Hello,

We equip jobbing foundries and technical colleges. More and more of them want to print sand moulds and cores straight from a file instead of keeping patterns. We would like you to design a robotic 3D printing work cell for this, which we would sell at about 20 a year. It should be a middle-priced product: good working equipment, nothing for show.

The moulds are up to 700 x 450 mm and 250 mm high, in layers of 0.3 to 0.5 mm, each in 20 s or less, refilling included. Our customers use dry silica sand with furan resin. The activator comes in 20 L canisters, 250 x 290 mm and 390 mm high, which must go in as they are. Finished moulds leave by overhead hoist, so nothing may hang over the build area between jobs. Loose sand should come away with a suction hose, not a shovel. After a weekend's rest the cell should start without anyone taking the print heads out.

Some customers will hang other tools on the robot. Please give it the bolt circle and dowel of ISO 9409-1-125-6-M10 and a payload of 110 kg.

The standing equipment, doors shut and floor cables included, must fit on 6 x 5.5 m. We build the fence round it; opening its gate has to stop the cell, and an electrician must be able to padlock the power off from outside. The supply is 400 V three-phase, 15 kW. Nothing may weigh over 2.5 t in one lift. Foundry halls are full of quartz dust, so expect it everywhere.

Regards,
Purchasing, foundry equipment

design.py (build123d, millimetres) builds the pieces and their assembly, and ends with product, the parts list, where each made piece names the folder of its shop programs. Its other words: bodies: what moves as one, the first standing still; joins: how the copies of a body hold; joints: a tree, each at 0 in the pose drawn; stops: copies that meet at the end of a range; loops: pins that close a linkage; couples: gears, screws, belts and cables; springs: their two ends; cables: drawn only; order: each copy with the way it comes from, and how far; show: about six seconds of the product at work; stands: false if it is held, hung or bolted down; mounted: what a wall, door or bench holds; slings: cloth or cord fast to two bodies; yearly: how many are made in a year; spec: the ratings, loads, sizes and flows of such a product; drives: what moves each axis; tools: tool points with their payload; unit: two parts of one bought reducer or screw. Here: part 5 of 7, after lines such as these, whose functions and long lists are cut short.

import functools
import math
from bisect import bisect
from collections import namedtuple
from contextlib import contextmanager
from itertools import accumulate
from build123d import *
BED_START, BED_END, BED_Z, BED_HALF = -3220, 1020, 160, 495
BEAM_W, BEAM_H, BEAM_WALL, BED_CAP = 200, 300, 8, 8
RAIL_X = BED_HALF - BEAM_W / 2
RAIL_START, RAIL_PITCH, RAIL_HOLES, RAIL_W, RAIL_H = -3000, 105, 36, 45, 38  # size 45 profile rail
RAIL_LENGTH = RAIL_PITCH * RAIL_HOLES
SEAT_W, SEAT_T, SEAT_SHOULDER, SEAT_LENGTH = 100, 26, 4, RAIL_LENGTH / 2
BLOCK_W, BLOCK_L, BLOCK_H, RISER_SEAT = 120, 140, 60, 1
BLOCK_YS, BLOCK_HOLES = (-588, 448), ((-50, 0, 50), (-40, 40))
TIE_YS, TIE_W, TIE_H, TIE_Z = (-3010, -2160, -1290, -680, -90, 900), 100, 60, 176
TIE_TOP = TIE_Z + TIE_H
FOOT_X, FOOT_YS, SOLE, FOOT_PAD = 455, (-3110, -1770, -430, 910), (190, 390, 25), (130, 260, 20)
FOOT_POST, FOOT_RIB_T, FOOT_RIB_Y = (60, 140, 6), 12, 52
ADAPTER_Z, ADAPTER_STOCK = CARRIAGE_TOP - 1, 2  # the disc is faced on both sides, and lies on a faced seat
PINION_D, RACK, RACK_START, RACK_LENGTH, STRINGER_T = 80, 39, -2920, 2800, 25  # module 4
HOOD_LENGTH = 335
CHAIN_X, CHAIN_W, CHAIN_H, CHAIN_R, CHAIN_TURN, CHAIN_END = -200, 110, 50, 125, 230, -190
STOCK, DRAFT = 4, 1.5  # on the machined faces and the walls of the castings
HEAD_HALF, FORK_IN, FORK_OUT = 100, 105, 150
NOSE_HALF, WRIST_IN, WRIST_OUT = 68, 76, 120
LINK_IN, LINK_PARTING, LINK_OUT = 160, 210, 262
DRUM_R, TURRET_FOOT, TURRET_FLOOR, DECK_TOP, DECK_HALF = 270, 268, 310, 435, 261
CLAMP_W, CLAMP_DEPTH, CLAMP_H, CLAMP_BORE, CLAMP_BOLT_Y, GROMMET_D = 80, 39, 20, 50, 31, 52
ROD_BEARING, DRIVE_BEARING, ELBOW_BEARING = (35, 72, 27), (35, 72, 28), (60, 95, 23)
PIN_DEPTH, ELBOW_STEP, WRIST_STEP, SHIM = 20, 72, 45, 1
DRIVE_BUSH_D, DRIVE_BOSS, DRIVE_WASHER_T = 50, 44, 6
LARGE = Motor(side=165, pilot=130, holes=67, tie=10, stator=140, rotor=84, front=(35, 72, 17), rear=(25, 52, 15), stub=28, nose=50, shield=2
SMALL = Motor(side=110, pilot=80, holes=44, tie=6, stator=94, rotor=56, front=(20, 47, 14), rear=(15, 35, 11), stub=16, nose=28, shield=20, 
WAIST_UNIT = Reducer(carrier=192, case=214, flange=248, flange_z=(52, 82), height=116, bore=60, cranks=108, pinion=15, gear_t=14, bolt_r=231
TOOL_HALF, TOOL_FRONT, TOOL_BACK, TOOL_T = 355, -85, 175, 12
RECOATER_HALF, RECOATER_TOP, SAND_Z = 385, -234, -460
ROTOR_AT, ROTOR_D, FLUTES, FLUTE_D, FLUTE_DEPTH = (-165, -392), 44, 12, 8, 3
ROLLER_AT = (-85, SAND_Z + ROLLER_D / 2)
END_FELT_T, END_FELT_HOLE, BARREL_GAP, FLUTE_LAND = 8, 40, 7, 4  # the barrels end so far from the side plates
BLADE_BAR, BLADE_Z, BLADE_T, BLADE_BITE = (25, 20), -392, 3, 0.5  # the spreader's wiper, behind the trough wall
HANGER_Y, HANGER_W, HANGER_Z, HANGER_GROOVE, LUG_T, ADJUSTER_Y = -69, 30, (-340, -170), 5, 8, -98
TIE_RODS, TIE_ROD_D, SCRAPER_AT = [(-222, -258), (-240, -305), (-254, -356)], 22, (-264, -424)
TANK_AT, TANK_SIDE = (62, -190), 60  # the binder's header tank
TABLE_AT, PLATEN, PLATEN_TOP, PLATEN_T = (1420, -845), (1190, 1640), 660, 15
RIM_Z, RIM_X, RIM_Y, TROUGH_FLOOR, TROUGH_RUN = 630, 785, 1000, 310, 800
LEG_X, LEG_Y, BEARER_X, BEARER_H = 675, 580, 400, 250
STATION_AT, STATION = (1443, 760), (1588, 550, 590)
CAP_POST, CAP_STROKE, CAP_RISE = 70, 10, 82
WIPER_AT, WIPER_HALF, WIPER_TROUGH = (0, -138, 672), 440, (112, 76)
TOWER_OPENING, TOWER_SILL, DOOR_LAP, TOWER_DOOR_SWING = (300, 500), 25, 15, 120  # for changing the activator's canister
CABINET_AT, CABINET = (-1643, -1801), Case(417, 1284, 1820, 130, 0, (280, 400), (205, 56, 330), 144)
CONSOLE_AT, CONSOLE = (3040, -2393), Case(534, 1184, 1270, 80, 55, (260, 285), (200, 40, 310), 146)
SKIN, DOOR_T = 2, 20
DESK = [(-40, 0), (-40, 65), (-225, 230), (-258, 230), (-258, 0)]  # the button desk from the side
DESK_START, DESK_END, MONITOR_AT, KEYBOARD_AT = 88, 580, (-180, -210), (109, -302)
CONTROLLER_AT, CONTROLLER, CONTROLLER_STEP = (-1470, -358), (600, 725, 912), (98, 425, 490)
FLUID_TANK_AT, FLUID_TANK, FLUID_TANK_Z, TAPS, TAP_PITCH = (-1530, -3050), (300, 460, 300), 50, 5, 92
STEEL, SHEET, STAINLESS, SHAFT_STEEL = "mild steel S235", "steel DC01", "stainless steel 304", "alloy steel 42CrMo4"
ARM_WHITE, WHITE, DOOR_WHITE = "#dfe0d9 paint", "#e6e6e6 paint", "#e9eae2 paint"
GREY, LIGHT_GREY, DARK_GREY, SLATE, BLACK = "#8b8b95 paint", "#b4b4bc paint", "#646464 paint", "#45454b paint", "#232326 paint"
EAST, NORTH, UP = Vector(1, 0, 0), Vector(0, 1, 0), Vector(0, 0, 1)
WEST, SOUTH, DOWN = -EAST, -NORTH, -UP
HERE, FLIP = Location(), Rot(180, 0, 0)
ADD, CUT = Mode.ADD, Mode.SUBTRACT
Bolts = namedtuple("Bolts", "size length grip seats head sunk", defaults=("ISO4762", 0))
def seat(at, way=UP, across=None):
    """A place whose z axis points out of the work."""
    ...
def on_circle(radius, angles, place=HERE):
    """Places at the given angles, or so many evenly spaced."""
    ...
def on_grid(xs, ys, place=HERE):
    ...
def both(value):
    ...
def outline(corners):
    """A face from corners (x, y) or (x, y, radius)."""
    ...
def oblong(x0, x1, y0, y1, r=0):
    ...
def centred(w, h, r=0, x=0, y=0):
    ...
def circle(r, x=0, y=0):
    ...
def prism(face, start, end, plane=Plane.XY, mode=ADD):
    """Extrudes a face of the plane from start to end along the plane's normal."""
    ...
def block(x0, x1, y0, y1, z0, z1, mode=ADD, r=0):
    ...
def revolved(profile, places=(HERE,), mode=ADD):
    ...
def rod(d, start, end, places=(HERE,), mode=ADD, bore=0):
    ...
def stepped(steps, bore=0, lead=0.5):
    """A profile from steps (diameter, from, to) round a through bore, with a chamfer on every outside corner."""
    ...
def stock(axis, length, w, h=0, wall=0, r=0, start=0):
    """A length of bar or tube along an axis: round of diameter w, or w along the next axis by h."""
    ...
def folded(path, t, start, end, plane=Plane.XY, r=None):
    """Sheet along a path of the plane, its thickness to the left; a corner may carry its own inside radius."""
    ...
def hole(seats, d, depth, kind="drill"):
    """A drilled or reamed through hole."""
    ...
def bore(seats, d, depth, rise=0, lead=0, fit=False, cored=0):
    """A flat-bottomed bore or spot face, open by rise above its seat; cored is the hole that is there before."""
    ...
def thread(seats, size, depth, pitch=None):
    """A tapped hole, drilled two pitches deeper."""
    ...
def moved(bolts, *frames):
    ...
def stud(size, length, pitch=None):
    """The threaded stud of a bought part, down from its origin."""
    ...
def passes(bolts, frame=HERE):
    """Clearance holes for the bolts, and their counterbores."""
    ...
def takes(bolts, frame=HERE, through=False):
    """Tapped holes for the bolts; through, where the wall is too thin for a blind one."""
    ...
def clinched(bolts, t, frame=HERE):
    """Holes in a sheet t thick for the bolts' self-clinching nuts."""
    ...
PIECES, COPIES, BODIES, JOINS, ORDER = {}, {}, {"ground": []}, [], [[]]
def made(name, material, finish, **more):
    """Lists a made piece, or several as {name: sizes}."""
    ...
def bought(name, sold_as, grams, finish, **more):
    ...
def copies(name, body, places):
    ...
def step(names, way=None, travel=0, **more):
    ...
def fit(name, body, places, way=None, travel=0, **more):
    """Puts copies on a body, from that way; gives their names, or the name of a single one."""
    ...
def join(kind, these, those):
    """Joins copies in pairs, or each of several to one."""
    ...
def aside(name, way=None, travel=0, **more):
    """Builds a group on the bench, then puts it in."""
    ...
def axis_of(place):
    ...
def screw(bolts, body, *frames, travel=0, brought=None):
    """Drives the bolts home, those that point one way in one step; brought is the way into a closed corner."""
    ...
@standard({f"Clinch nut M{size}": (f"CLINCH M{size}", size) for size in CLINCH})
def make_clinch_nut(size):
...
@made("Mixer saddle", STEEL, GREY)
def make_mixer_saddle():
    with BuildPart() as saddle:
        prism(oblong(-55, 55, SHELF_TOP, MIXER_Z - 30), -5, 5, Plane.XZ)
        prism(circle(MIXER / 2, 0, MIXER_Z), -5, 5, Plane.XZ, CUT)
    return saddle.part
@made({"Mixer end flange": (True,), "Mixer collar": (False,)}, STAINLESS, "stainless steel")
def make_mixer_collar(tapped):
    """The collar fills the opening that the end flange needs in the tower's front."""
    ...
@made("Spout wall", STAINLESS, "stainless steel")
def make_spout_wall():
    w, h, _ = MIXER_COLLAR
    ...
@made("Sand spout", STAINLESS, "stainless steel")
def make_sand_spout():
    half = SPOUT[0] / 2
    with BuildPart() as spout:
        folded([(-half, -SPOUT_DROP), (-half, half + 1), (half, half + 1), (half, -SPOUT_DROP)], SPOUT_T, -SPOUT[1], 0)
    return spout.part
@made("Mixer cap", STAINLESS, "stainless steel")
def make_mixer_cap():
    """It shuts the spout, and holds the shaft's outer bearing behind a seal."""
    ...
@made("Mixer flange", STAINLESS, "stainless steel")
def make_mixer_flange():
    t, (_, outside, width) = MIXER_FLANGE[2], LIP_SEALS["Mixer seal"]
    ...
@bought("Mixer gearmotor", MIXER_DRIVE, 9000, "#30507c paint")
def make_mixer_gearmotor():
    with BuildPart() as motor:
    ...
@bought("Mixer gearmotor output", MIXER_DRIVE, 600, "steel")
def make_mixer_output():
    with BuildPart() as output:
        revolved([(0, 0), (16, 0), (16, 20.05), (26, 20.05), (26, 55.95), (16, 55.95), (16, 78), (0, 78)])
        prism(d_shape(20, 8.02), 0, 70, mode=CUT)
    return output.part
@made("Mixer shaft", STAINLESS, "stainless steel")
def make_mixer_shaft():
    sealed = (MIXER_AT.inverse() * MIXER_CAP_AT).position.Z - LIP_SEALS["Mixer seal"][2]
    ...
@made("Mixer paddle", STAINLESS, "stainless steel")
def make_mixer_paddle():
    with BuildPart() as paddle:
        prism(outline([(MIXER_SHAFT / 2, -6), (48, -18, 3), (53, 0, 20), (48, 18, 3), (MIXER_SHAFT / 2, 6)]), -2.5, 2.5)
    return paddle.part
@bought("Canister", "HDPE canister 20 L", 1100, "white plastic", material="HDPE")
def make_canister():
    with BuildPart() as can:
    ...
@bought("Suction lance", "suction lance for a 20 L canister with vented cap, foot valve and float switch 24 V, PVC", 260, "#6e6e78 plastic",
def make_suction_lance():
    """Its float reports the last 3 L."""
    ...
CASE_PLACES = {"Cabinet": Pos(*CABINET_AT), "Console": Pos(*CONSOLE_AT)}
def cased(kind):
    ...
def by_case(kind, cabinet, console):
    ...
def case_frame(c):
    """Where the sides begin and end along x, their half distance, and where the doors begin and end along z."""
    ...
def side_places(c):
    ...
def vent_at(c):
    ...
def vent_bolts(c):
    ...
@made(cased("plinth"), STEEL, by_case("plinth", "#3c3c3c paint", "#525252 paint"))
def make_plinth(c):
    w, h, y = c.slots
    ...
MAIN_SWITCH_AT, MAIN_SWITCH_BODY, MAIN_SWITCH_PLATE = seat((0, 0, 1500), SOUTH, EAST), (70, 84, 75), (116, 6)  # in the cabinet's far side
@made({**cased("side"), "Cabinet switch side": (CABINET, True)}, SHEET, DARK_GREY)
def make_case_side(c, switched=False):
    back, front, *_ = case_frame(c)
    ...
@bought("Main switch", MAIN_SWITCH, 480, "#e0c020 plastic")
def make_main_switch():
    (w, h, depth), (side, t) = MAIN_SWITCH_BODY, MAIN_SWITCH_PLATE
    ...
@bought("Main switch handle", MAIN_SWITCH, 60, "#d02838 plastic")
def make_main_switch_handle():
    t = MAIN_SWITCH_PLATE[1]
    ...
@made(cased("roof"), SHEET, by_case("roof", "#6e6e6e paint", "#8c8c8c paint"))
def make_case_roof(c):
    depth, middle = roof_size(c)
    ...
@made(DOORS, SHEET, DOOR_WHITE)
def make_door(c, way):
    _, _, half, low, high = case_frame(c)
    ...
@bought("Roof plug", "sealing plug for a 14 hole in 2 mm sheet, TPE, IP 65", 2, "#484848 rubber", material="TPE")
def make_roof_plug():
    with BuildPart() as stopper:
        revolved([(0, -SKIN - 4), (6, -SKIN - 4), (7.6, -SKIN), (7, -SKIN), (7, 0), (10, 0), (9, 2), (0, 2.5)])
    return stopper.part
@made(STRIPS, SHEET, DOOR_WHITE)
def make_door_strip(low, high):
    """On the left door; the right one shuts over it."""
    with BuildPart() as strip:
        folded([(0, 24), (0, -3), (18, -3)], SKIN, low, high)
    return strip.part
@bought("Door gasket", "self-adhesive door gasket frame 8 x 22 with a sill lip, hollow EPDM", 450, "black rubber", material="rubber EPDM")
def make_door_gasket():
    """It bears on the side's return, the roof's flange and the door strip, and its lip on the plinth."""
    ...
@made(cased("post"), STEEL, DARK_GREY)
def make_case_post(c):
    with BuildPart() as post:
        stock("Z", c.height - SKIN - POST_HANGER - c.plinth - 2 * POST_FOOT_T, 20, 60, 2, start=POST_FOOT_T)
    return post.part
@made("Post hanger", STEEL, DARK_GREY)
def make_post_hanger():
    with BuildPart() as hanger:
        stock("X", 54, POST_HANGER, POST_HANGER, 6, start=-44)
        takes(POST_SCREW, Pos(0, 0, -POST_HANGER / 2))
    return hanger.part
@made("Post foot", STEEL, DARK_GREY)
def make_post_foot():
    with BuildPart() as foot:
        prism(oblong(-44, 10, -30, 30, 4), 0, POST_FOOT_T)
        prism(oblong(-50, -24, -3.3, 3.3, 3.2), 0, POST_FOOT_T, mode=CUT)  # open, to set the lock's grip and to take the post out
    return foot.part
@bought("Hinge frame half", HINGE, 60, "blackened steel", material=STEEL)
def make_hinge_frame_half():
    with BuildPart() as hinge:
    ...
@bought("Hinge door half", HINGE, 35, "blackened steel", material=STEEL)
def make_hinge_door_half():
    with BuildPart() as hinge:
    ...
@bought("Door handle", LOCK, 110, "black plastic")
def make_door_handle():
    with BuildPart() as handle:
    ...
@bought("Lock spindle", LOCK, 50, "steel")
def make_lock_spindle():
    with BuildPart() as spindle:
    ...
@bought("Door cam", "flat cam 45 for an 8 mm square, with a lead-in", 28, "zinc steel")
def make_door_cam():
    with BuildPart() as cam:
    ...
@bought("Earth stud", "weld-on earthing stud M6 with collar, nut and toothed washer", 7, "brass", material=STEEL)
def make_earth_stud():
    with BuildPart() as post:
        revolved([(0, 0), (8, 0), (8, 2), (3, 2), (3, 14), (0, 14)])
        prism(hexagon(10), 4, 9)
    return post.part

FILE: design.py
@bought(cased("filter fan"), by_case("filter fan", "filter fan 280, 230 V 40 W", "filter fan 260, 230 V 30 W"), 1500, by_case("filter fan", "#484848 plastic", "#5c5c5c plastic"))
def make_filter_fan(c):
    side = c.vent[0]
    with BuildPart() as fan:
        prism(centred(side, side, 6), 0, 20)
        prism(centred(side - 54, side - 54, 4), -60, 0)
        rod(side - 70, -60, 12, mode=CUT, bore=70)
        for k in range(-5, 6):
            block(*both(side / 2 - 30), k * (side - 60) / 11 - 4, k * (side - 60) / 11 + 4, 10, 20, CUT)
        passes(vent_bolts(c)._replace(sunk=14), vent_at(c))
    return fan.part


CABINET_BACK = case_frame(CABINET)[0]
GEAR_PLATE_AT = seat((CABINET_BACK + 32, 0, 1000), EAST, NORTH)
GEAR_PLATE_STUDS = on_grid(both(545), (-650, 0, 650), GEAR_PLATE_AT * Pos(0, 0, -32 - SKIN))
CABINET_GEAR = [(name, GEAR_PLATE_AT * Pos(y, z)) for name, y, z in (("Main breaker", -380, 500), ("Contactor", -200, 500), ("Contactor", -120, 500), ("Power supply", 80, 500), ("Mixer inverter", 340, 500), ("Safety relay", -300, 120), ("PLC", 60, 120), ("Terminal rail", 0, -450), ("Branch breakers", -160, -160), ("Fuse block", 300, 120), ("Control breakers", -400, -160), ("Power supply", 200, 500), ("Fuse block", 420, 120), ("Relay block", 200, -160))]
PC_AT = Pos(40, -100, CONSOLE.plinth)
MAIN_SWITCH_PLACE = CASE_PLACES["Cabinet"] * side_places(CABINET)[1] * MAIN_SWITCH_AT


@made("Cabinet back", SHEET, DARK_GREY)
def make_cabinet_back():
    with BuildPart() as back:
        prism(oblong(*both(case_frame(CABINET)[2] - 8), CABINET.plinth, CABINET.height - 31), CABINET_BACK - SKIN, CABINET_BACK, Plane.YZ)
        hole([s * FLIP for s in GEAR_PLATE_STUDS], 6, SKIN, "ream")
    return back.part


@made("Gear plate", "galvanised steel DX51D", "zinc steel")
def make_gear_plate():
    with BuildPart() as plate:
        folded([(-565, -32), (-520, -32), (-520, -SKIN), (520, -SKIN), (520, -32), (565, -32)], SKIN, -720, 720, Plane.XZ)
        hole([GEAR_PLATE_AT.inverse() * s * Pos(0, 0, 2 * SKIN) for s in GEAR_PLATE_STUDS], 8, SKIN)
        for name, place in CABINET_GEAR:
            clinched(held(name, place), SKIN, GEAR_PLATE_AT)
    return plate.part


DESK_AT = Pos(0, 0, CONSOLE.height)
SLOPE = Vector(DESK[2][0] - DESK[1][0], 0, DESK[2][1] - DESK[1][1]).normalized()
DESK_FACE = DESK_AT * seat((DESK[1][0], DESK_START, DESK[1][1]), NORTH.cross(SLOPE), NORTH)
DESK_BUTTONS = [(name, DESK_FACE * Pos(*at)) for name, at in (("Stop button", (78, 66)), ("Start button", (152, 66)), ("Pause button", (226, 66)), ("Reset button", (300, 66)), ("Power button", (374, 66)), ("Selector", (440, 66)), ("Selector", (365, 165)), ("Selector", (440, 165)))]
DESK_METERS = on_grid((60, 162, 264), [165], DESK_FACE)
DESK_WINDOW = (400, 160)  # for fitting and wiring the buttons
DESK_COVER_AT = seat((DESK[3][0], (DESK_START + DESK_END) / 2, DESK[3][1] / 2), WEST, SOUTH)
DESK_SCREWS = Bolts(4, 10, SKIN, on_grid(*(both(v / 2 + 12) for v in DESK_WINDOW), DESK_COVER_AT * Pos(0, 0, SKIN)), "ISO7380")
LUGS = [turn * Pos(x, -case_frame(CONSOLE)[2] - SKIN, CONSOLE.height) for turn in HALF_TURNS for x in both(190)]


@made("Button desk", SHEET, "#8c8c8c paint")
def make_button_desk():
    with BuildPart() as desk:
        folded(DESK[:4], SKIN, SKIN - DESK_END, -DESK_START - SKIN, Plane.XZ)
        hole([DESK_AT.inverse() * place for _, place in DESK_BUTTONS], 22.5, SKIN)
        for place in DESK_METERS:
            prism(centred(45, 45, 1), -SKIN, 0, DESK_AT.inverse() * place, CUT)
    return desk.part


@made("Desk end", SHEET, "#707070 paint")
def make_desk_end():
    with BuildPart() as end:
        prism(outline([DESK[0], (*DESK[1], 4), (*DESK[2], 4), *DESK[3:]]), -SKIN, 0, Plane.XZ)
    return end.part


@made("Desk back", SHEET, "#707070 paint")
def make_desk_back():
    with BuildPart() as back:
        prism(oblong(DESK_START + SKIN, DESK_END - SKIN, 0, DESK[3][1] - SKIN), DESK[3][0], DESK[3][0] + SKIN, Plane.YZ)
        prism(centred(*DESK_WINDOW, 10), -SKIN, 0, DESK_COVER_AT, CUT)
        clinched(DESK_SCREWS, SKIN)
    return back.part


@made("Desk cover", SHEET, "#707070 paint")
def make_desk_cover():
    with BuildPart() as cover:
        prism(centred(*(v + 44 for v in DESK_WINDOW), 6), 0, SKIN)
        passes(DESK_SCREWS, DESK_COVER_AT)
    return cover.part


@bought("Panel meter", "panel meter 48 x 48, 24 V", 110, "black plastic")
def make_panel_meter():
    with BuildPart() as meter:
        prism(centred(50, 50, 2), 0, 6)
        prism(centred(44.6, 44.6, 1), -60, 0)
        prism(outline([(-22.3, -10), (22.3, -10), (23, -SKIN), (-23, -SKIN)]), -8, 8, Plane.XZ)
    return meter.part


# Hole, bore and sheet of the cables' bushings
BUSHINGS = {"Lid bushing": (9.5, 6.5, 3), "Sheet bushing": (40, 35, SKIN), "Well bushing": (50, 45, 8), "Plinth bushing": (90, 84, 3)}


@bought(BUSHINGS, {name: f"snap bushing {d} x {bore} for {t} mm sheet, PA6" for name, (d, bore, t) in BUSHINGS.items()}, {name: round(d / 10) for name, (d, *_) in BUSHINGS.items()}, "black plastic")
def make_bushing(d, bore, sheet):
    r, end = d / 2 - 0.2, -sheet - 7
    with BuildPart() as bushing:
        revolved([(bore / 2, end), (r, end), (r, 0), (r + 2, 0), (r + 2, 1.5), (bore / 2, 1.5)])
        for turn in HALF_TURNS:
            prism(outline([(r - 0.6, end + 1), (r - 0.3, end + 1), (r + 0.7, -sheet), (r - 0.6, -sheet)]), -1, 1, turn * Plane.XZ.location)
    return bushing.part


@made("Lifting lug", STEEL, "#8c8c8c paint")
def make_lifting_lug():
    with BuildPart() as lug:
        folded([(0, -52), (0, 4), (-48, 4), (-48, -44)], 4, -42, 42, Plane.YZ)
    return lug.part


MONITOR, SCREEN = "24 inch monitor 230 V 30 W on its stand", oblong(-266, 266, 36, 335)


@bought("Monitor", MONITOR, 4000, "#3c3c3e plastic")
def make_monitor():
    with BuildPart() as monitor:
        block(-30, 122, -125, 125, 0, 10, r=8)
        block(-30, -10, -35, 35, 10, 220, r=4)
        prism(oblong(-273, 273, 24, 342, 5), -12, 8, Plane.YZ)
        prism(SCREEN, 5, 8, Plane.YZ, CUT)
    return monitor.part


@bought("Monitor glass", MONITOR, 800, "#2f6fe0 plastic")
def make_monitor_glass():
    with BuildPart() as glass:
        prism(SCREEN, 5, 7, Plane.YZ)
    return glass.part


@bought("Keyboard", "wireless keyboard with its two AAA cells", 600, "#33333a plastic")
def make_keyboard():
    with BuildPart() as keyboard:
        block(-56, 56, -212, 212, 0, 12, r=5)
        add([Solid.make_box(15, 15, 4, Plane((-46 + 19 * row, -202 + 19 * key + 8 * (key > 14), 12))) for row in range(5) for key in range(21)])
    return keyboard.part


# ==== Robot controller: a hood over a chassis
CONTROLLER_PLACE = Pos(*CONTROLLER_AT)
CONTROLLER_PATH = [(CONTROLLER[0] / 2, 0), (CONTROLLER[0] / 2, CONTROLLER[2]), (-CONTROLLER[0] / 2, CONTROLLER[2]), (-CONTROLLER[0] / 2, CONTROLLER_STEP[2]), (-CONTROLLER[0] / 2 - CONTROLLER_STEP[0], CONTROLLER_STEP[1]), (-CONTROLLER[0] / 2 - CONTROLLER_STEP[0], 0)]
CHASSIS_WALL = seat((-CONTROLLER[0] / 2 + 60, 0, 0), EAST, NORTH)
CONTROLLER_GEAR = [*(("Servo drive", CHASSIS_WALL * Pos(y, 330)) for y in range(-220, 221, 110)), ("Motion computer", CHASSIS_WALL * Pos(0, 680))]
CHASSIS_SCREWS = Bolts(6, 12, SKIN, [seat((x, CONTROLLER[1] / 2, 22), NORTH) for x in both(180)], "ISO7380")
HOOD_ROOM = 2.5  # between the hood's near side and the floor's flange
CONTROLLER_BUSHING = seat((0, CONTROLLER[1] / 2 - SKIN, 110), NORTH)
CONTROLLER_FAN = Pos(120, CONTROLLER[1] / 2, 300) * Rot(0, 0, 180)  # of the console's size
CONTROLLER_VENTS = [seat((CONTROLLER_PATH[k][0] + SKIN, 0, z), EAST, NORTH) for k, z in ((4, 210), (2, 760))]


@made({"Controller near side": (False,), "Controller far side": (True,)}, SHEET, "#d6d6d6 paint")
def make_controller_side(far):
    with BuildPart() as side:
        prism(outline([(x, z, 4 * (z > 0)) for x, z in CONTROLLER_PATH]), -SKIN, 0, Plane.XZ)
        if far:
            own = Pos(0, CONTROLLER[1] / 2 - SKIN)
            passes(CHASSIS_SCREWS, own)
            prism(oblong(-52, 52, -20, 162, 12), -SKIN, 0, Plane.XZ, CUT)  # the hood lifts off over the cables
            prism(centred(*[CONSOLE.vent[0] - 50] * 2, 3), -SKIN, 0, own.inverse() * CONTROLLER_FAN * vent_at(CONSOLE), CUT)
            clinched(moved(vent_bolts(CONSOLE), CONTROLLER_FAN), SKIN, own)
    return side.part


@made("Controller front", SHEET, WHITE)
def make_controller_front():
    with BuildPart() as front:
        folded([*CONTROLLER_PATH[:3], (CONTROLLER_PATH[2][0], CONTROLLER[2] - 30)], SKIN, *both(CONTROLLER[1] / 2 - SKIN), Plane.XZ)
    return front.part


@made("Controller back", SHEET, WHITE)
def make_controller_back():
    with BuildPart() as back:
        folded([(CONTROLLER_PATH[2][0], CONTROLLER[2] - 30), *CONTROLLER_PATH[3:]], SKIN, *both(CONTROLLER[1] / 2 - SKIN), Plane.XZ)
        for place in CONTROLLER_VENTS:
            for z in range(-75, 76, 30):
                prism(centred(480, 10, 4, 0, z), -SKIN, 0, place, CUT)
    return back.part


@bought("Filter mat", "filter mat G3 520 x 200 x 10 with a self-adhesive border", 30, "#e8e8e8 rubber", material="felt")
def make_filter_mat():
    with BuildPart() as mat:
        prism(centred(520, 200), 0, 10)
    return mat.part


@made("Controller floor", STEEL, "zinc steel")
def make_controller_floor():
    half = CONTROLLER[1] / 2 - SKIN
    with BuildPart() as floor:
        folded([(HOOD_ROOM - half, 45), (HOOD_ROOM - half, 0), (half, 0), (half, 170)], 3, *both(CONTROLLER[0] / 2 - 6), Plane.YZ)
        clinched(CHASSIS_SCREWS, 3)
        hole([CONTROLLER_BUSHING], 90, 3)
        hole(on_grid((-120, 220), both(280), Pos(0, 0, 3)), 14, 3)  # for M12 floor anchors
    return floor.part


@made("Controller chassis", STEEL, "zinc steel")
def make_controller_chassis():
    x = CHASSIS_WALL.position.X
    with BuildPart() as chassis:
        folded([(x - 45, -320), (x, -320), (x, 320), (x - 45, 320)], 3, 3, 820)
        for name, place in CONTROLLER_GEAR:
            clinched(held(name, place), 3)
    return chassis.part


# ==== Binder tank
FLUID_TANK_PLACE = Pos(*FLUID_TANK_AT, FLUID_TANK_Z)
TANK_TAPS = [seat((FLUID_TANK[0] / 2, TAP_PITCH * (k - (TAPS - 1) / 2), 30), EAST, UP) for k in range(TAPS)]  # for filling, draining and sampling
TANK_LID_Z = FLUID_TANK[2] + 3
TANK_PUMPS = [Pos(85, way * 185, TANK_LID_Z) * Rot(0, 0, 90) for way in (-1, 1)]
SUCTION_HOLES = [Pos(x, y, TANK_LID_Z) for x, y in ((85, -135), (85, 135), (40, 135))]  # the third is the second pump's return
TANK_HANDLES = [Pos(-10, 0, TANK_LID_Z) * Rot(0, 0, 90), *(Pos(-50, way * 205, TANK_LID_Z) for way in (-1, 1))]
HANDLE_D, HANDLE_SPAN, HANDLE_H, HANDLE_R = 10, 140, 50, 18
LID_SCREWS = Bolts(5, 12, 3, on_grid([-FLUID_TANK[0] / 2 + 16, FLUID_TANK[0] / 2 - 16], both(110), Pos(0, 0, TANK_LID_Z)), "ISO7380")
GAUGE_AT = seat((105, -FLUID_TANK[1] / 2, 150), SOUTH, EAST)


@made("Tank wall", STAINLESS, "#6e6e78 paint")
def make_tank_wall():
    half, high = FLUID_TANK[0] / 2, FLUID_TANK[2]
    with BuildPart() as wall:
        folded([(half - 28, high), (half, high), (half, 0), (-half, 0)][::-1], 3, *both(FLUID_TANK[1] / 2 - 3), Plane.XZ)
        hole(TANK_TAPS, 13, 3)
        clinched(side_of(LID_SCREWS, 1), 3)
    return wall.part


@made("Tap bar", STAINLESS, "stainless steel")
def make_tap_bar():
    """Welded all round behind the wall, to give the taps their thread."""
    inside = FLUID_TANK[0] / 2 - 3
    with BuildPart() as bar:
        prism(centred(TAPS * TAP_PITCH - 50, 30, 6, 0, 30), inside - 12, inside, Plane.YZ)
        thread([tap * Pos(0, 0, -3) for tap in TANK_TAPS], 12, 16, 1)
    return bar.part


@made("Tank back", STAINLESS, "#6e6e78 paint")
def make_tank_back():
    half, high = FLUID_TANK[0] / 2, FLUID_TANK[2]
    with BuildPart() as back:
        folded([(28 - half, high), (-half, high), (-half, 3)], 3, *both(FLUID_TANK[1] / 2 - 3), Plane.XZ)
        clinched(side_of(LID_SCREWS, -1), 3)
    return back.part


GAUGE_SCREWS = Bolts(6, 20, 13, on_grid([0], both(115), GAUGE_AT * Pos(0, 0, 10)))  # the gauge's own are hollow, and let the binder in


@made({"Tank near end": (True,), "Tank far end": (False,)}, STAINLESS, "#9a9aa2 paint")
def make_tank_end(gauge):
    with BuildPart() as end:
        prism(oblong(*both(FLUID_TANK[0] / 2), 0, FLUID_TANK[2], 4), -3, 0, Plane.XZ)
        if gauge:
            passes(GAUGE_SCREWS, Pos(0, -FLUID_TANK[1] / 2))
    return end.part


@made("Gauge bar", STAINLESS, "stainless steel")
def make_gauge_bar():
    with BuildPart() as bar:
        prism(centred(20, 254, 6), -11, -3)
        takes(GAUGE_SCREWS, GAUGE_AT)
    return bar.part


@made("Tank lid", STAINLESS, "#94949c paint")
def make_tank_lid():
    with BuildPart() as lid:
        prism(centred(*FLUID_TANK[:2], 4), FLUID_TANK[2], TANK_LID_Z)
        passes(LID_SCREWS)
        for place in TANK_PUMPS:
            clinched(held("Binder pump", place), 3)
        hole(SUCTION_HOLES, 9.5, 3)
    return lid.part


@made("Tank leg", STAINLESS, SLATE)
def make_tank_leg():
    with BuildPart() as leg:
        stock("Z", FLUID_TANK_Z, 25, 25, 2, start=-FLUID_TANK_Z)
    return leg.part


@made("Tank handle", STAINLESS, "#cfc6bc paint")
def make_tank_handle():
    with BuildPart() as handle:
        with BuildLine(Plane.XZ) as path:
            FilletPolyline((-HANDLE_SPAN / 2, 0), (-HANDLE_SPAN / 2, HANDLE_H), (HANDLE_SPAN / 2, HANDLE_H), (HANDLE_SPAN / 2, 0), radius=HANDLE_R)
        sweep(circle(HANDLE_D / 2, -HANDLE_SPAN / 2), path.line)
    return handle.part


@bought("Tap", "mini ball valve M12 x 1 with 6 mm hose nipple", 70, "#45454b paint")
def make_tap():
    with BuildPart() as tap:
        revolved(stepped([(22, 0, 34), (10, 34, 70)]))
        stud(12, 15, 1)
        block(8, 22, -4, 4, 12, 22)
        block(18, 22, -5, 5, 12, 46)
        rod(5, -15, 70, mode=CUT)
    return tap.part


@bought("Level gauge", "sight gauge 250", 180, "#b0b0b8 plastic")
def make_level_gauge():
    with BuildPart() as gauge:
        prism(centred(44, 256, 8), 0, 20)
        passes(GAUGE_SCREWS._replace(sunk=10), GAUGE_AT)
    return gauge.part


# ==== Assembly
def welded(name, places, to, way=UP, travel=40, body="ground"):
    names = fit(name, body, places, way, travel)
    join("weld", names, to)
    return names


def pressed(name, body, places, into, way, travel, kind="press"):
    names = fit(name, body, places, way, travel)
    join(kind, names, into)
    return names


def fit_device(name, place, under=0, body="ground"):
    device = fit(name, body, place, axis_of(place), 20)
    screw(held(name, place, under), body, travel=DEVICES[name][0][2] + 15)
    return device

def fit_sheet(name, place, t, screws, way=UP, travel=40, studs=()):
    """Presses the nuts for those screws, and any studs, into a sheet t thick, and puts it in."""
    with aside(f"{name.lower()} {len(COPIES[name]['places']) + 1}", way, travel):
        sheet = fit(name, "ground", place)
        for bolts in screws:
            for out in map(Vector, sorted({tuple(round(v, 4) + 0.0 for v in axis_of(s)) for s in bolts.seats})):
                behind = [s * Pos(0, 0, -bolts.grip - t) * FLIP for s in bolts.seats if axis_of(s).dot(out) > 0.99]
                pressed(f"Clinch nut M{bolts.size}", "ground", behind, sheet, -out, 10)
        if studs:
            pressed("Clinch stud M6", "ground", list(studs), sheet, -axis_of(studs[0]), 25)
    return sheet


def fit_bushing(name, place, sheet, body="ground"):
    pressed(name, body, place, sheet, axis_of(place), 25, "snap")


EARTH_STUDS = {}
DOOR_HINGES, LOCKS = {}, {}  # for each door: its lower hinge's place and halves, its swing and what opens first; for each lock or switch: what carries it, its place and halves


def earth(name, piece, place, body="ground"):
    welded("Earth stud", place, piece, axis_of(place), 20, body)
    EARTH_STUDS[name] = (body, place)


def fit_board(name, size, place, panel, body):
    """A board on standoffs that are pressed into its panel."""
    pressed("Standoff", body, [place * s for s in standoff_seats(size)], panel, axis_of(place), 20)
    fit(name, body, place, axis_of(place), 20)
    screw(board_bolts(size), body, place)


def build_bed():
    fit("Sole plate", "ground", FEET)
    with aside("bed", UP, 60):
        beams = [fit("Bed beam", "ground", Pos(-RAIL_X, BED_START, BED_Z + BEAM_H / 2))]
        ties = [welded("Bed tie", Pos(0, y, TIE_Z + TIE_H / 2), beams[0], EAST) for y in TIE_YS]
        beams.append(welded("Bed beam", Pos(RAIL_X, BED_START, BED_Z + BEAM_H / 2), ties, EAST))
        for name, y, end, way in (("Near bed cap", BED_START - BED_CAP, BED_ENDS[0], SOUTH), ("Far bed cap", BED_END, BED_ENDS[1], NORTH)):
            cap = welded(name, Pos(0, y), beams, way)
            struts = welded("End strut", [end * Rot(0, 0, 180) * Pos(x, 0, BED_Z + BEAM_H - 30) for x in both(BED_HALF - 50)], cap, way)
            welded("Bed end plate", end, struts, way)
        for y in (0, SEAT_LENGTH):
            welded("Rail seat", [rail * Pos(0, y, (SEAT_SHOULDER - SEAT_T) / 2) for rail in RAILS], beams)
        welded("Rack stringer", Pos(RACK_X + 20, TIE_YS[0] - 30, TIE_TOP + STRINGER_T / 2), ties[:5], travel=300)
        welded("Switch arm", SWITCH_ARMS, welded("Stop post", STOP_POSTS, [ties[0], ties[4]], travel=300), travel=250)
        posts = welded("Foot post", [foot * Pos(0, 0, SOLE[2] + FOOT_PAD[2]) for foot in FEET], [beam for beam in beams for _ in FOOT_YS], DOWN)
        for foot, post in zip(FEET, posts):
            outward = foot * HALF_TURNS[foot.position.X < 0]
            welded("Foot rib", on_grid([0], both(FOOT_RIB_Y), outward), post, Plane(outward).x_dir)
        welded("Foot pad", FEET, posts, DOWN)
    screw(FOOT_BOLTS, "ground", *FEET)
    fit("Rail", "ground", RAILS, UP, 100)
    screw(RAIL_BOLTS, "ground", *RAILS)
    fit("Rack", "ground", HERE, UP, 350)
    screw(RACK_BOLTS, "ground")
    for post in STOP_POSTS:
        fit("Track buffer", "ground", post * BUFFER_ON_POST, axis_of(post * BUFFER_ON_POST), 30)
    fit("Overtravel switch", "ground", [arm * SWITCH_ON_ARM for arm in SWITCH_ARMS], DOWN, 30)
    for name, places in (("Motor socket", list(BED_MOTOR_PLUGS.values())), ("Bed socket", BED_PLUG), ("Hose union", BED_UNION)):
        fit(name, "ground", places, NORTH, 30)
    earth("bed", "Far bed cap-1", BED_EARTH)
    fit("Chain trough", "ground", Pos(CHAIN_X, CHAIN_HOME, TIE_TOP), UP, 400)
    step(copies("Chain lower run", "ground", HERE) + copies("Chain upper run", "carriage", HERE), UP, 400)
    screw(CHAIN_BOLTS[0], "ground")


def build_carriage():
    for y in BLOCK_YS:
        fit("Guide block", "carriage", [b for b in BLOCKS if b.position.Y == y], path=[(0, RAIL_START + RAIL_LENGTH + BLOCK_L - y, 0), (0, 0, 150)])
    fit("Riser", "carriage", BLOCKS, UP, 60)
    fit("Chain spacer", "carriage", Pos(CHAIN_X, CHAIN_END, (CARRIAGE_Z + CHAIN_TOP) / 2), UP, 60)
    with aside("carriage", UP, 420):
        plate = fit("Carriage plate", "carriage", HERE)
        pressed("Base dowel", "carriage", [place * Pos(0, 0, ADAPTER_Z - BASE_DOWEL_DEPTH) for place in BASE_DOWELS], plate, UP, 30)
        with aside("track drive", DOWN, 80):
            tray = fit("Drive tray", "carriage", HERE)
            well = welded("Drive well", DRIVE_AT, tray, DOWN, body="carriage")
            welded("Drive flange", DRIVE_AT, well, DOWN, body="carriage")
            fit_bushing("Well bushing", DRIVE_AT * WELL_BUSHING, well, "carriage")
            step(copies("Track motor", "carriage", DRIVE_AT) + copies("Track motor shaft", "track pinion", DRIVE_AT), UP, 350)
            screw(DRIVE_BOLTS, "carriage")
            fit("Track pinion", "track pinion", DRIVE_AT, DOWN, 60)
            screw(PINION_BOLT, "track pinion")
        fit("Washer M12", "carriage", TRAY_WASHERS, DOWN, 20)
        screw(TRAY_BOLTS, "carriage")
        fit("Harness bracket", "carriage", HARNESS_BRACKETS["carriage"], DOWN, 30)
        screw(BRACKET_BOLTS["carriage"], "carriage")
    screw(BLOCK_BOLTS, "carriage", *BLOCKS)
    screw(CHAIN_BOLTS[1], "carriage")
    fit("Adapter disc", "carriage", HERE, UP, 70)
    screw(ADAPTER_BOLTS, "carriage")
    for k, (name, end) in enumerate(zip(BELLOWS, CARRIAGE_ENDS)):
        with aside(f"bellows hood {k + 1}", UP, 340):
            plate = fit("Carriage end plate", "carriage", end)
            welded("Bellows hood", end, plate, -Plane(end).y_dir, body="carriage")
            join("glue", fit(name, "ground", end, -Plane(end).y_dir, HOOD_LENGTH + 20), [plate, f"Bed end plate-{k + 1}"])  # hook-and-loop tape, which comes off again
        screw(END_BOLTS, "carriage", end)
    for skirt in SKIRTS:
        fit("Carriage skirt", "carriage", skirt, Plane(skirt).x_dir, 40)
    screw(SKIRT_BOLTS, "carriage", *SKIRTS)


def fit_reducer(unit, place, fixed, output, way):
    """Puts a reducer in whole, and gives the gear that its input pinion drives."""
    u = UNITS[unit]
    low, high, width, _ = unit_levels(u)
    parts = copies(f"{unit} reducer case", fixed, place) + copies(f"{unit} output seal", fixed, place)
    parts += copies(f"{unit} main bearing", fixed, [place * Pos(0, 0, z) for z in (low - width, high)])
    parts += copies(f"{unit} reducer carrier", output, place)
    # Discs, crank gears and the centre gear turn inside the unit; here they ride on its output
    parts += copies(f"{unit} cycloid disc", output, [place * Pos(ECCENTRIC, 0, low), place * Pos(-ECCENTRIC, 0, (low + high) / 2 + 0.9)])
    parts += copies(f"{unit} crank gear", output, [place * Pos(s.position) for s in on_circle(u.cranks, 3)])
    if u is WAIST_UNIT:
        parts += copies("Waist centre gear", output, place)
    step(parts, way, 1.5 * u.height + 30)
    return parts[-1]


def fit_motor(m, unit, place, fixed, rotor, travel, path=None):
    """Builds a motor on the bench and bolts it on; gives its stator, its rotor and its pinion."""
    size = "Large" if m is LARGE else "Small"
    out, length = axis_of(place), m.housing + m.cover + m.nose + 20
    front, _, rear, _, resolver = motor_levels(m)
    with aside(f"{rotor} motor", **(dict(path=path) if path else dict(way=out, travel=travel))):
        housing = fit(f"{size} motor housing", fixed, place)
        stator = pressed(f"{size} stator", fixed, place, housing, out, m.housing)
        (_, dowel), sides = stator_dowels(m)
        for side in (place * s for s in sides):
            pressed(f"{size} dowel", fixed, side * Pos(0, 0, -dowel), housing, axis_of(side), dowel + 5)
        with aside(f"{rotor} shield", -out, 20):
            shield = fit(f"{size} front shield", fixed, place)
            pressed(f"{size} shaft seal", fixed, place, shield, -out, 20)
        screw(shield_bolts(m, False), fixed, place)
        with aside(rotor, out, length):
            shaft = fit(f"{size} motor shaft", rotor, place)
            magnets = pressed(f"{size} magnet rotor", rotor, place, shaft, out, length)
            for kind, z, way in (("front", front, -out), ("rear", rear, out)):
                join("press", fit_bearing(f"{size} {kind} bearing", place * Pos(0, 0, z), rotor, fixed, way, 120)[0], shaft)
        fit(f"{size} rear shield", fixed, place, out, m.cover + 20)
        screw(shield_bolts(m, True), fixed, place)
        fit("Earth lug", fixed, place * earth_bolt(m).seats[0], out, 20)
        screw(earth_bolt(m), fixed, place)
        step(copies(f"{size} brake", fixed, place) + copies(f"{size} brake disc", rotor, place), out, m.cover)
        screw(brake_bolts(m), fixed, place)
        pressed("Resolver rotor", rotor, place * Pos(0, 0, resolver), shaft, out, 30, "glue")
        fit(f"{size} resolver", fixed, place, out, 30)
        screw(resolver_bolts(m), fixed, place)
        pinion = fit(f"{unit} input pinion", rotor, place, -out, m.nose)
        screw(pinion_bolt(m), rotor, place)
    screw(tie_bolts(m), fixed, place, travel=travel if path else 0)
    with aside(f"{rotor} hood", out, m.cover):
        fit(f"{size} motor hood", fixed, place)
        socket = place * motor_socket_at(m)
        fit("Motor socket", fixed, socket, axis_of(socket), 20)
        fit("Socket nut", fixed, socket, path=[tuple(axis_of(socket) * -20), tuple(out * -m.cover)])
    screw(hood_bolts(m), fixed, place)
    return stator, magnets, pinion


def fit_rod_end(pivot, carrier, link, piece):
    out = axis_of(pivot)
    fit("Rod spacer", carrier, pivot, out, 60)
    fit_bearing("Rod bearing", pivot * Pos(0, 0, BEARING_SEAT), carrier, link, out, 50)
    fit("Rod pin", carrier, pivot, out, 75)
    screw(PIVOT_BOLT, carrier, pivot, travel=100)
    pressed("Rod cap", link, pivot * Pos(0, 0, BEARING_SEAT + ROD_BEARING[2]), piece, out, 20)


def fit_drive_end(pivot, carrier, piece):
    out = axis_of(pivot)
    fit("Drive bush", carrier, pivot, out, 100)
    fit_bearing("Drive bearing", pivot * Pos(0, 0, BEARING_SEAT), carrier, "drive rod", out, 50)
    fit("Drive pin", carrier, pivot, out, 100)
    fit("Drive washer", carrier, pivot * Pos(0, 0, -DRIVE_BOSS) * FLIP, -out, 20)
    screw(DRIVE_PIN_BOLT, carrier, pivot)
    pressed("Rod cap", "drive rod", pivot * Pos(0, 0, BEARING_SEAT + DRIVE_BEARING[2]), piece, out, 20)


def fit_harness_clamp(body):
    """The two bolts stand in the bracket, and the halves slide onto them with the grommet between."""
    place = HARNESS_CLAMPS[body]
    out = -Plane(place).x_dir
    screw(HARNESS_BOLTS, body, place)
    inner = fit("Harness clamp", body, place, out, HARNESS_BOLTS.length)
    grommet = fit("Harness grommet", body, Pos(place.position), out, HARNESS_BOLTS.length)
    outer = fit("Harness clamp", body, place * Rot(0, 0, 180), out, HARNESS_BOLTS.length - CLAMP_DEPTH)
    fit("Nut M6", body, [place * s * Pos(0, 0, -HARNESS_BOLTS.grip) * FLIP for s in HARNESS_BOLTS.seats], out, 20)
    join("clamp", [inner, outer], grommet)


AXES = {}  # for each axis of the arm: stator, rotor, pinion and the gear that it drives


def build_waist():
    fit("Base", "carriage", BASE_AT, UP, 40)
    screw(BASE_BOLTS, "carriage")
    pressed("Stop sleeve", "carriage", STOP_PIN_AT, fit("Stop pin", "carriage", STOP_PIN_AT, UP, 280), UP, 60)
    fit("Set screw M10", "carriage", STOP_SCREW_AT, EAST, 35)
    fit("Connector box", "carriage", BOX_AT, WEST, 40)
    screw(BOX_BOLTS, "carriage")
    with aside("connector panel", WEST, 60):
        panel = fit("Connector panel", "carriage", PANEL_AT)
        fit_board("Resolver board", RESOLVER_BOARD, RESOLVER_BOARD_AT, panel, "carriage")
        out = axis_of(PANEL_AT)
        pressed("Brake release button", "carriage", list(RELEASE_BUTTONS.values()), panel, out, 60, "snap")  # they have ring nuts
        for name, nut, places in (("Motor socket", "Socket nut", list(PANEL_PLUGS.values())), ("Bed socket", "Harness nut", HARNESS_PLUG), ("Hose union", "Union nut", PANEL_UNION)):
            fit(name, "carriage", places, out, 20)
            fit(nut, "carriage", places, -out, 20)
    screw(PANEL_BOLTS, "carriage")
    with aside("waist reducer", UP, 200):
        gear = fit_reducer("Waist", WAIST_UNIT_AT, "carriage", "turret", None)
        pressed("Tube seal", "turret", WAIST_UNIT_AT * Pos(0, 0, 2), "Waist reducer carrier-1", DOWN, 30)  # it shuts the grease room round the cable tube
    screw(WAIST_CASE_BOLTS, "carriage")
    turret = fit("Turret", "turret", TURRET_AT, UP, 80)
    screw(TURRET_BOLTS, "turret")
    fit("Grease plug", "turret", GREASE_PLUGS["turret"], UP, 20)
    pressed("Cable tube", "turret", BASE_AT * Pos(0, 0, TURRET_FLOOR + STOCK), turret, UP, 260)
    fit("Harness bracket", "turret", HARNESS_BRACKETS["turret"], UP, 150)
    screw(BRACKET_BOLTS["turret"], "turret")
    AXES["waist"] = (*fit_motor(LARGE, "Waist", WAIST_MOTOR_AT, "turret", "waist rotor", 700, [(0, 0, 180), (-50, 0, 0), (0, 0, 600)]), gear)
    for body in HARNESS_CLAMPS:
        fit_harness_clamp(body)


def build_shoulder():
    for place in SHOULDER_BUFFERS:
        fit("Arm buffer", "turret", place, axis_of(place), 30)
    with aside("lower arm", UP, 400):
        fit("Lower arm", "lower arm", LOWER_AT)
        for turn in (HERE, FLIP):
            place = ELBOW_AT * turn * Pos(0, 0, HEAD_HALF - 2 - ELBOW_BEARING[2])
            fit_bearing("Elbow bearing", place, "upper arm", "lower arm", axis_of(place), 40)
            if turn is HERE:
                fit("Elbow sleeve", "upper arm", ELBOW_AT * Pos(0, 0, SHIM / 2), NORTH, 2 * HEAD_HALF)
                fit("Elbow shim", "upper arm", ELBOW_AT * Pos(0, 0, 2 + ELBOW_BEARING[2] - HEAD_HALF), NORTH, 40)
        fit("Arm buffer", "lower arm", BUFFER_AT, axis_of(BUFFER_AT), 30)
        fit("Arm hatch", "lower arm", HATCH_AT, SOUTH, 20)
        screw(HATCH_BOLTS, "lower arm")
    fit("Crank", "crank", SHOULDER_AT, EAST, 800)
    for axis, body, unit in (("shoulder", "lower arm", FAR_UNIT_AT), ("crank", "crank", NEAR_UNIT_AT)):
        out = axis_of(unit)
        gear = fit_reducer("Arm", unit, "turret", body, out)
        screw(ARM_CASE_BOLTS, "turret", unit)
        screw(ARM_OUTPUT_BOLTS, body, unit)
        with aside(f"{axis} cover", out, 60):
            fit("Reducer cover", "turret", unit * COVER_ON_UNIT)
            fit("Cover seal", "turret", unit * COVER_ON_UNIT, -out, 10)
            fit("Grease plug", "turret", [unit * COVER_ON_UNIT * place for place in GREASE_PLUGS["cover"]], out, 20)
        screw(COVER_BOLTS, "turret", unit * COVER_ON_UNIT)
        AXES[axis] = (*fit_motor(LARGE, "Arm", unit * MOTOR_ON_UNIT, "turret", f"{axis} rotor", 100), gear)


def build_links():
    with aside("upper arm", UP, 220):
        fit("Upper arm", "upper arm", ELBOW_AT)
        for turn in (HERE, FLIP):
            place = WRIST_AT * turn * Pos(0, 0, NOSE_HALF - 1 - ROD_BEARING[2])
            fit_bearing("Rod bearing", place, "wrist", "upper arm", axis_of(place), 40)
            if turn is HERE:
                fit("Wrist sleeve", "wrist", WRIST_AT, NORTH, 2 * NOSE_HALF)
    fit("Elbow pin", "upper arm", ELBOW_AT, NORTH, 420)
    screw(ELBOW_KEEPER, "upper arm")
    fit("Bush shim", "upper arm", ELBOW_AT * Pos(0, 0, FORK_OUT), SOUTH, 100)
    fit("Elbow bush", "upper arm", ELBOW_AT, SOUTH, 150)
    drive_rod = fit("Drive rod", "drive rod", DRIVE_ROD_AT, WEST, 150)
    fit_drive_end(CRANK_PIVOT, "crank", drive_rod)
    fit_drive_end(LEVER_PIVOT, "upper arm", drive_rod)
    with aside("wrist", EAST, 220):
        fit("Wrist", "wrist", WRIST_AT)
        for place in GREASE_PLUGS["wrist"]:
            fit("Grease plug", "wrist", place, axis_of(place), 20)
        gear = fit_reducer("Wrist", WRIST_UNIT_AT, "wrist", "tool", DOWN)
        screw(WRIST_CASE_BOLTS, "wrist", WRIST_UNIT_AT)
        with aside("tool flange", DOWN, 30):
            pressed("Tool dowel", "tool", TOOL_DOWEL_AT * Pos(0, 0, 3 - 2 * TOOL_T), fit("Tool flange", "tool", FLANGE_AT), DOWN, 30)
        screw(FLANGE_BOLTS, "tool", WRIST_UNIT_AT)
        AXES["flange"] = (*fit_motor(SMALL, "Wrist", WRIST_MOTOR_AT, "wrist", "flange rotor", 450), gear)
    fit("Wrist pin", "wrist", WRIST_AT, SOUTH, 220)
    fit("Wrist bush", "wrist", WRIST_AT * FLIP, NORTH, 70)
    screw(WRIST_BOLT, "wrist", travel=100)
    with aside("levelling links", SOUTH, 100):
        link = fit("Elbow link", "elbow link", ELBOW_AT)
        fit_bearing("Elbow bearing", ELBOW_AT * Pos(0, 0, LINK_IN), "upper arm", "elbow link", NORTH, 40)
        upper_rod = fit("Upper rod", "upper rod", UPPER_ROD_AT, NORTH, 40)
        fit_rod_end(LINK_FRONT_PIVOT, "elbow link", "upper rod", upper_rod)
    fit("Elbow shim", "upper arm", ELBOW_AT * Pos(0, 0, LINK_IN + ELBOW_BEARING[2]), SOUTH, 100)
    fit("Elbow spacer", "upper arm", ELBOW_AT * Pos(0, 0, LINK_IN + ELBOW_BEARING[2] + SHIM), SOUTH, 100)
    fit_bearing("Elbow bearing", ELBOW_AT * Pos(0, 0, LINK_OUT - 32 - ELBOW_BEARING[2]), "upper arm", "elbow link", SOUTH, 70)
    fit("Elbow washer", "upper arm", ELBOW_AT * Pos(0, 0, LINK_OUT - 32), SOUTH, 50)
    screw(ELBOW_BOLT, "upper arm", travel=80)
    pressed("Elbow cap", "elbow link", ELBOW_AT * Pos(0, 0, LINK_OUT - 14), link, SOUTH, 30)
    fit_rod_end(HORN_PIVOT, "wrist", "upper rod", upper_rod)
    rear_rod = fit("Rear rod", "rear rod", REAR_ROD_AT, SOUTH, 60)
    fit_rod_end(LUG_PIVOT, "turret", "rear rod", rear_rod)
    fit_rod_end(LINK_REAR_PIVOT, "elbow link", "rear rod", rear_rod)


def roll_place(frame, at):
    return frame * seat((0, *at), WEST, UP)


def fit_gearmotor(kind, place, fixed, moving):
    parts = copies(f"{kind} gearmotor", fixed, place) + copies(f"{kind} gearmotor output", moving, place)
    step(parts, WEST, 30)
    screw(GEARMOTOR_BOLTS, fixed, place * Rot(0, 0, 90 * (kind == "Rotor")))
    return parts


def build_recoater():
    tool, rolls = FLANGE_AT, {"metering rotor": ROTOR_AT, "spreader roller": ROLLER_AT}
    felts = [tool * Pos(x, 0) for x in both(RECOATER_HALF - END_FELT_T / 2)]
    pressed("End felt", "tool", felts[1], fit("Idle side plate", "tool", tool), WEST, 20, "glue")
    for body, at in rolls.items():
        fit_bearing("Roll bearing", tool * shaft_end(RECOATER_HALF, at), body, "tool", WEST, 20)
        with aside(body, WEST, 30):
            roll = fit(body.capitalize(), body, roll_place(tool, at))
            for end in (tool * shaft_end(x, at) for x in both(RECOATER_HALF)):
                pressed("V-ring", body, end, roll, axis_of(end), 50)
    with aside("trough wall", WEST, 30):
        pressed("Rotor wiper", "tool", tool, fit("Trough wall", "tool", tool * Pos(0, *WALL_AT)), SOUTH, 20, "glue")
        fit("Level switch", "tool", tool * LEVEL_SENSOR_AT, NORTH, 30)
    with aside("trough", WEST, 30):
        fit("Trough beam", "tool", tool * Pos(0, *BEAM_AT))
        fit("Sand trough", "tool", tool, NORTH, 30)
        screw(TROUGH_BOLTS, "tool", tool)
        fit("Vibrator", "tool", tool * VIBRATOR_AT, SOUTH, 20)
        screw(VIBRATOR_BOLTS, "tool", tool)
    for k, at in enumerate(TIE_RODS):
        with aside(f"tie rod {k + 1}", WEST, 30):
            bar = fit("Tie rod", "tool", tool * Pos(0, *at))
            if k == 1:
                pressed("Rod collar", "tool", roll_place(tool, at) * Rot(0, 0, 180), bar, WEST, RECOATER_HALF + 20, "clamp")
    fit("Scraper bar", "tool", tool * Pos(0, *SCRAPER_AT), WEST, 30)
    with aside("drive side", WEST, 60):
        pressed("End felt", "tool", felts[0], fit("Drive side plate", "tool", tool), EAST, 20, "glue")
        for body, at in rolls.items():
            fit_bearing("Roll bearing", tool * shaft_end(-RECOATER_HALF, at), body, "tool", EAST, 20)
    for bolts in (ROD_BOLTS, WALL_BOLTS, BEAM_BOLTS, SCRAPER_BOLTS):
        screw(bolts, "tool", tool)
    for body, kind, place in zip(rolls, GEARMOTORS, (ROTOR_MOTOR_AT, ROLLER_MOTOR_AT)):
        AXES[body] = fit_gearmotor(kind, tool * place, "tool", body)
    fit("Blade bar", "tool", tool * Pos(0, BLADE_Y - BLADE_BAR[0] / 2, BLADE_Z), NORTH, 90)
    fit("Roller blade", "tool", tool, path=[(0, 0, 15), (0, 70, 0)])
    fit("Blade clamp", "tool", tool, NORTH, 70)
    screw(BLADE_BOLTS, "tool", tool)
    for name, bolts, way in (("Slot lip", LIP_BOLTS, DOWN), ("Trough ledge", LEDGE_BOLTS, UP), ("Drive guard", GUARD_BOLTS, UP), ("Home flag", FLAG_BOLTS, EAST)):
        fit(name, "tool", tool, way, 30)
        screw(bolts, "tool", tool)

def build_tool():
    tool = FLANGE_AT
    fit("Tool lid", "tool", tool)
    with aside("tool sockets", DOWN, 60):
        fit("Tool socket plate", "tool", tool)
        for name, nut, place in (("Bed socket", "Harness nut", TOOL_PLUG), ("Hose union", "Union nut", TOOL_COUPLING)):
            fit(name, "tool", tool * place, UP, 20)
            fit(nut, "tool", tool * place, DOWN, 20)
    screw(SOCKET_PLATE_BOLTS, "tool", tool)
    for way, name, vent, place in zip((-1, 1), ("Left tool end", "Right tool end"), VENT_PLUGS, VENTS):
        with aside(name.lower(), DOWN, 30):
            end, out = fit(name, "tool", tool), EAST * way
            pressed(vent, "tool", tool * place, end, out, 20)
            pressed("Large dowel", "tool", [tool * s * Pos(0, 0, -10) for s in HANGER_DOWELS if s.position.X * way > 0], end, out, 30)
            fit("Hanger", "tool", tool * HANGERS[way < 0], out, 30)
            screw(side_of(HANGER_BOLTS, way), "tool", tool)
    screw(LID_BOLTS, "tool", tool)
    for name, place in {"Data switch": DATA_SWITCH_AT, **BINDER_GEAR}.items():
        fit_device(name, tool * place, body="tool")
    with aside("header tank", NORTH, 200):
        tank = fit("Header tank", "tool", tool * Pos(0, *TANK_AT))
        for turn in HALF_TURNS:
            welded("Header tank end", tool * Pos(0, *TANK_AT) * turn * Pos(TANK_HALF, 0), tank, Plane(turn).x_dir, body="tool")
        at = tool * Pos(0, *TANK_AT)
        welded("Hose nipple", [at * port for port in TANK_OUTLETS], tank, DOWN, body="tool")
        welded("Header tank boss", at, tank, body="tool")
        dome_lid = welded("Header dome lid", at, welded("Header dome", at, tank, body="tool"), body="tool")
        welded("Hose nipple", at * TANK_AIR, dome_lid, body="tool")
        for name, port in (("Binder level switch", TANK_PROBE), ("Feed valve", TANK_FEED)):
            fit(name, "tool", at * port, UP, 50)
    screw(TANK_BOLTS, "tool", tool)
    with aside("heads", DOWN, 160):
        plate = fit("Head plate", "tool", tool)
        pressed("Small dowel", "tool", [tool * place * s * Pos(0, 0, -7) for place in HEAD_PLACES for s in HEAD_DOWELS], plate, UP, 20)
        fit("Head seal", "tool", [tool * place for place in HEAD_PLACES], UP, 20)
        fit("Print head", "tool", [tool * place for place in HEAD_PLACES], UP, 30)
        screw(HEAD_BOLTS, "tool", *(tool * place for place in HEAD_PLACES))
    screw(HEAD_PLATE_BOLTS, "tool", tool)
    with aside("tool back", NORTH, 80):
        fit_board("Head board", HEAD_BOARD, tool * HEAD_BOARD_AT, fit("Tool back", "tool", tool), "tool")
    screw(BACK_BOLTS, "tool", tool)
    with aside("tool front", SOUTH, 90):
        pressed("Front grommet", "tool", tool * FRONT_GROMMET, fit("Tool front", "tool", tool), NORTH, 10, "snap")
    screw(FRONT_BOLTS, "tool", tool)
    fit("Tool rim", "tool", tool, UP, 60)
    screw(RIM_BOLTS, "tool", tool)
    with aside("recoater", DOWN, 260):
        build_recoater()
    for washer in (tool * s for s in CLAMP_WASHERS):
        fit("Washer M8", "tool", washer, axis_of(washer), 10)
    screw(CLAMP_BOLTS, "tool", tool)
    fit("Hanger lug", "tool", [tool * Pos(0, 0, HANGER_Z[1] + LUG_T / 2) * turn for turn in (HERE, Rot(0, 180, 0))], UP, 30)
    screw(LUG_BOLTS, "tool", tool)
    fit("Nut M6", "tool", [tool * s * Pos(0, 0, -ADJUSTERS.grip) for s in ADJUSTERS.seats], UP, 20)
    screw(ADJUSTERS, "tool", tool)


def mount_tool():
    with aside("tool adapter", DOWN, 30):
        pressed("Pilot ring", "tool", FLANGE_AT * Pos(0, 0, -TOOL_T - 5), fit("Tool adapter", "tool", FLANGE_AT), DOWN, 30, "glue")
    screw(TOOL_BOLTS, "tool")
    with aside("print tool", DOWN, 60):
        build_tool()
    screw(MOUNT_BOLTS, "tool", FLANGE_AT)


def build_table():
    corners = on_grid(both(LEG_X), both(LEG_Y), TABLE)
    legs = welded("Table leg", corners, fit("Table foot", "ground", corners, UP, 40))
    beams = fit("Table cross beam", "ground", on_grid([0], both(LEG_Y), TABLE * Pos(0, 0, TROUGH_FLOOR - 40)), UP, 40)
    join("weld", legs, beams)
    for x in both(BEARER_X):
        bearer = welded("Table bearer", TABLE * Pos(x, 0, TROUGH_FLOOR + BEARER_H / 2), beams)
        welded("Jack pad", [TABLE * jack for jack in JACKS if jack.position.X == x], bearer)
    for k, side in enumerate(TABLE * turn for turn in HALF_TURNS):
        with aside(f"side trough {k + 1}", UP, 350):
            trough = fit("Side trough", "ground", side)
            join("weld", fit_sheet("Trough back", side, SKIN, [moved(TROUGH_BACK_SCREWS, side)], -Plane(side).x_dir), trough)
            for end in (side * TROUGH_END, side * Rot(0, 0, 180) * TROUGH_END * Pos(0, 0, SKIN) * Rot(0, 180, 0)):
                welded("Trough end", end, trough, NORTH if end.position.Y > TABLE_AT[1] else SOUTH)
            welded("Hopper outlet", [side * place * Rot(0, 0, 180) * UNDER_DRAIN for place in TROUGH_DRAINS], trough, DOWN)
        screw(TROUGH_SCREWS, "ground", side)
    for k, end in enumerate(TABLE * turn for turn in HALF_TURNS):
        out = -Plane(end).y_dir
        with aside(f"end hopper {k + 1}", out, 250):
            floor = fit("Hopper floor", "ground", end)
            welded("Hopper front", end * HOPPER_FACE, floor, out)
            welded("Hopper back", end * Pos(0, HOPPER_BACK + SKIN, RIM_Z) * Rot(90, 0, 0), floor, -out)
            welded("Hopper outlet", end * HOPPER_DRAIN * UNDER_DRAIN, floor, DOWN)
        screw(HOPPER_SCREWS, "ground", end, brought=(0, 0, 150))
    fit("Jack screw", "ground", [TABLE * jack for jack in JACKS], UP, 120)
    deck = fit("Table deck", "ground", TABLE, UP, 40)
    screw(DECK_BOLTS, "ground", *(TABLE * jack for jack in JACKS))
    join("rests", fit("Build plate", "ground", TABLE, UP, 40), deck)


def build_station():
    at, wiper = STATION_PLACE, STATION_PLACE * WIPER_PLACE
    floor = fit("Station floor", "ground", at, UP, 40)
    earth("station", floor, at * Pos(-560, 150, 3))
    shell = fit_sheet("Station shell", at, 3, [moved(bolts, at) for bolts in STATION_SCREWS])
    join("weld", shell, floor)
    back = welded("Station back", at, [shell, floor], NORTH)
    fit_bushing("Plinth bushing", at * STATION_BUSHING, back)
    for turn in HALF_TURNS:
        welded("Station end", at * turn * Pos(STATION[0] / 2 - SKIN, 0), shell, Plane(turn).x_dir)
    join("rests", fit("Canister", "ground", [at * place for place in CANISTERS], path=[(0, 0, 30), (0, 400, 0)]), floor)
    with aside("drip tray", UP, 40):
        tray = fit("Drip tray", "ground", at)
        welded("Hose nipple", at * TRAY_DRAIN, tray, DOWN)
        welded("Tray collar", at * TRAY_BUSHING, tray)
        pressed("Sheet bushing", "ground", at * TRAY_BUSHING, tray, UP, 40, "snap")
    for name, place in STATION_PUMPS.items():
        fit_device(name, at * place, SKIN)
    with aside("wiper", UP, 60):
        roller = fit("Wiper roller", "wiper", roll_place(wiper, (0, 0)))
        pressed("Wiper sleeve", "wiper", roll_place(wiper, (0, 0)), roller, EAST, 2 * WIPER_HALF + 20)
        for name, way in (("Wiper drive cheek", -1), ("Wiper idle cheek", 1)):
            with aside(name.lower(), EAST * way, 60):
                fit(name, "ground", wiper)
                fit_bearing("Roll bearing", wiper * shaft_end(way * WIPER_HALF, (0, 0)), "wiper", "ground", WEST * way, 20)
                if way < 0:
                    AXES["wiper"] = fit_gearmotor("Roller", wiper * WIPER_MOTOR_AT, "ground", "wiper")
        with aside("wiper bath", DOWN, 80):
            welded("Wiper dam", on_grid(both(WIPER_HALF - 4), [0], wiper), fit("Wiper trough", "ground", wiper), travel=80)
        screw(CHEEK_SCREWS, "ground", wiper)
    screw(WIPER_SCREWS, "ground", wiper, travel=110)
    guides = [at * guide for guide in CAP_GUIDES]
    fit("Cap post", "ground", guides, UP, 40)
    fit("Cap spring", "ground", guides, UP, 90)
    with aside("cap pan", UP, 40):
        cap = fit("Cap pan", "cap", at)
        welded("Hose nipple", [at * PAN_DRAIN, at * CAP_SUCTION], cap, DOWN, body="cap")
        pressed("Cap seal", "cap", at * CAP_SEAL_AT, cap, UP, 30, "glue")
    fit("Cap guide", "ground", [guide * Pos(0, 0, CAP_POST) for guide in guides], UP, 40)


def hang_tower_door(front):
    at, body = TOWER * TOWER_DOOR_AT, "tower door"
    with aside(body, NORTH, 80):
        door = fit("Tower door", body, at)
        for hinge in (at * place for place in TOWER_HINGES):
            halves = copies("Hinge frame half", "ground", hinge) + copies("Hinge door half", body, hinge)
            step(halves, Plane(at).y_dir, 20)
            join("weld", halves, [front, door])
            DOOR_HINGES.setdefault(body, (hinge, halves, TOWER_DOOR_SWING, {}))
        welded("Tank handle", at * seat((3 + DOOR_T, 45 - TOWER_DOOR[0] / 2, 130), EAST, UP), door, NORTH, body=body)
        earth(body, door, at * seat((3 + DOOR_T - SKIN, 110, -170), WEST), body)
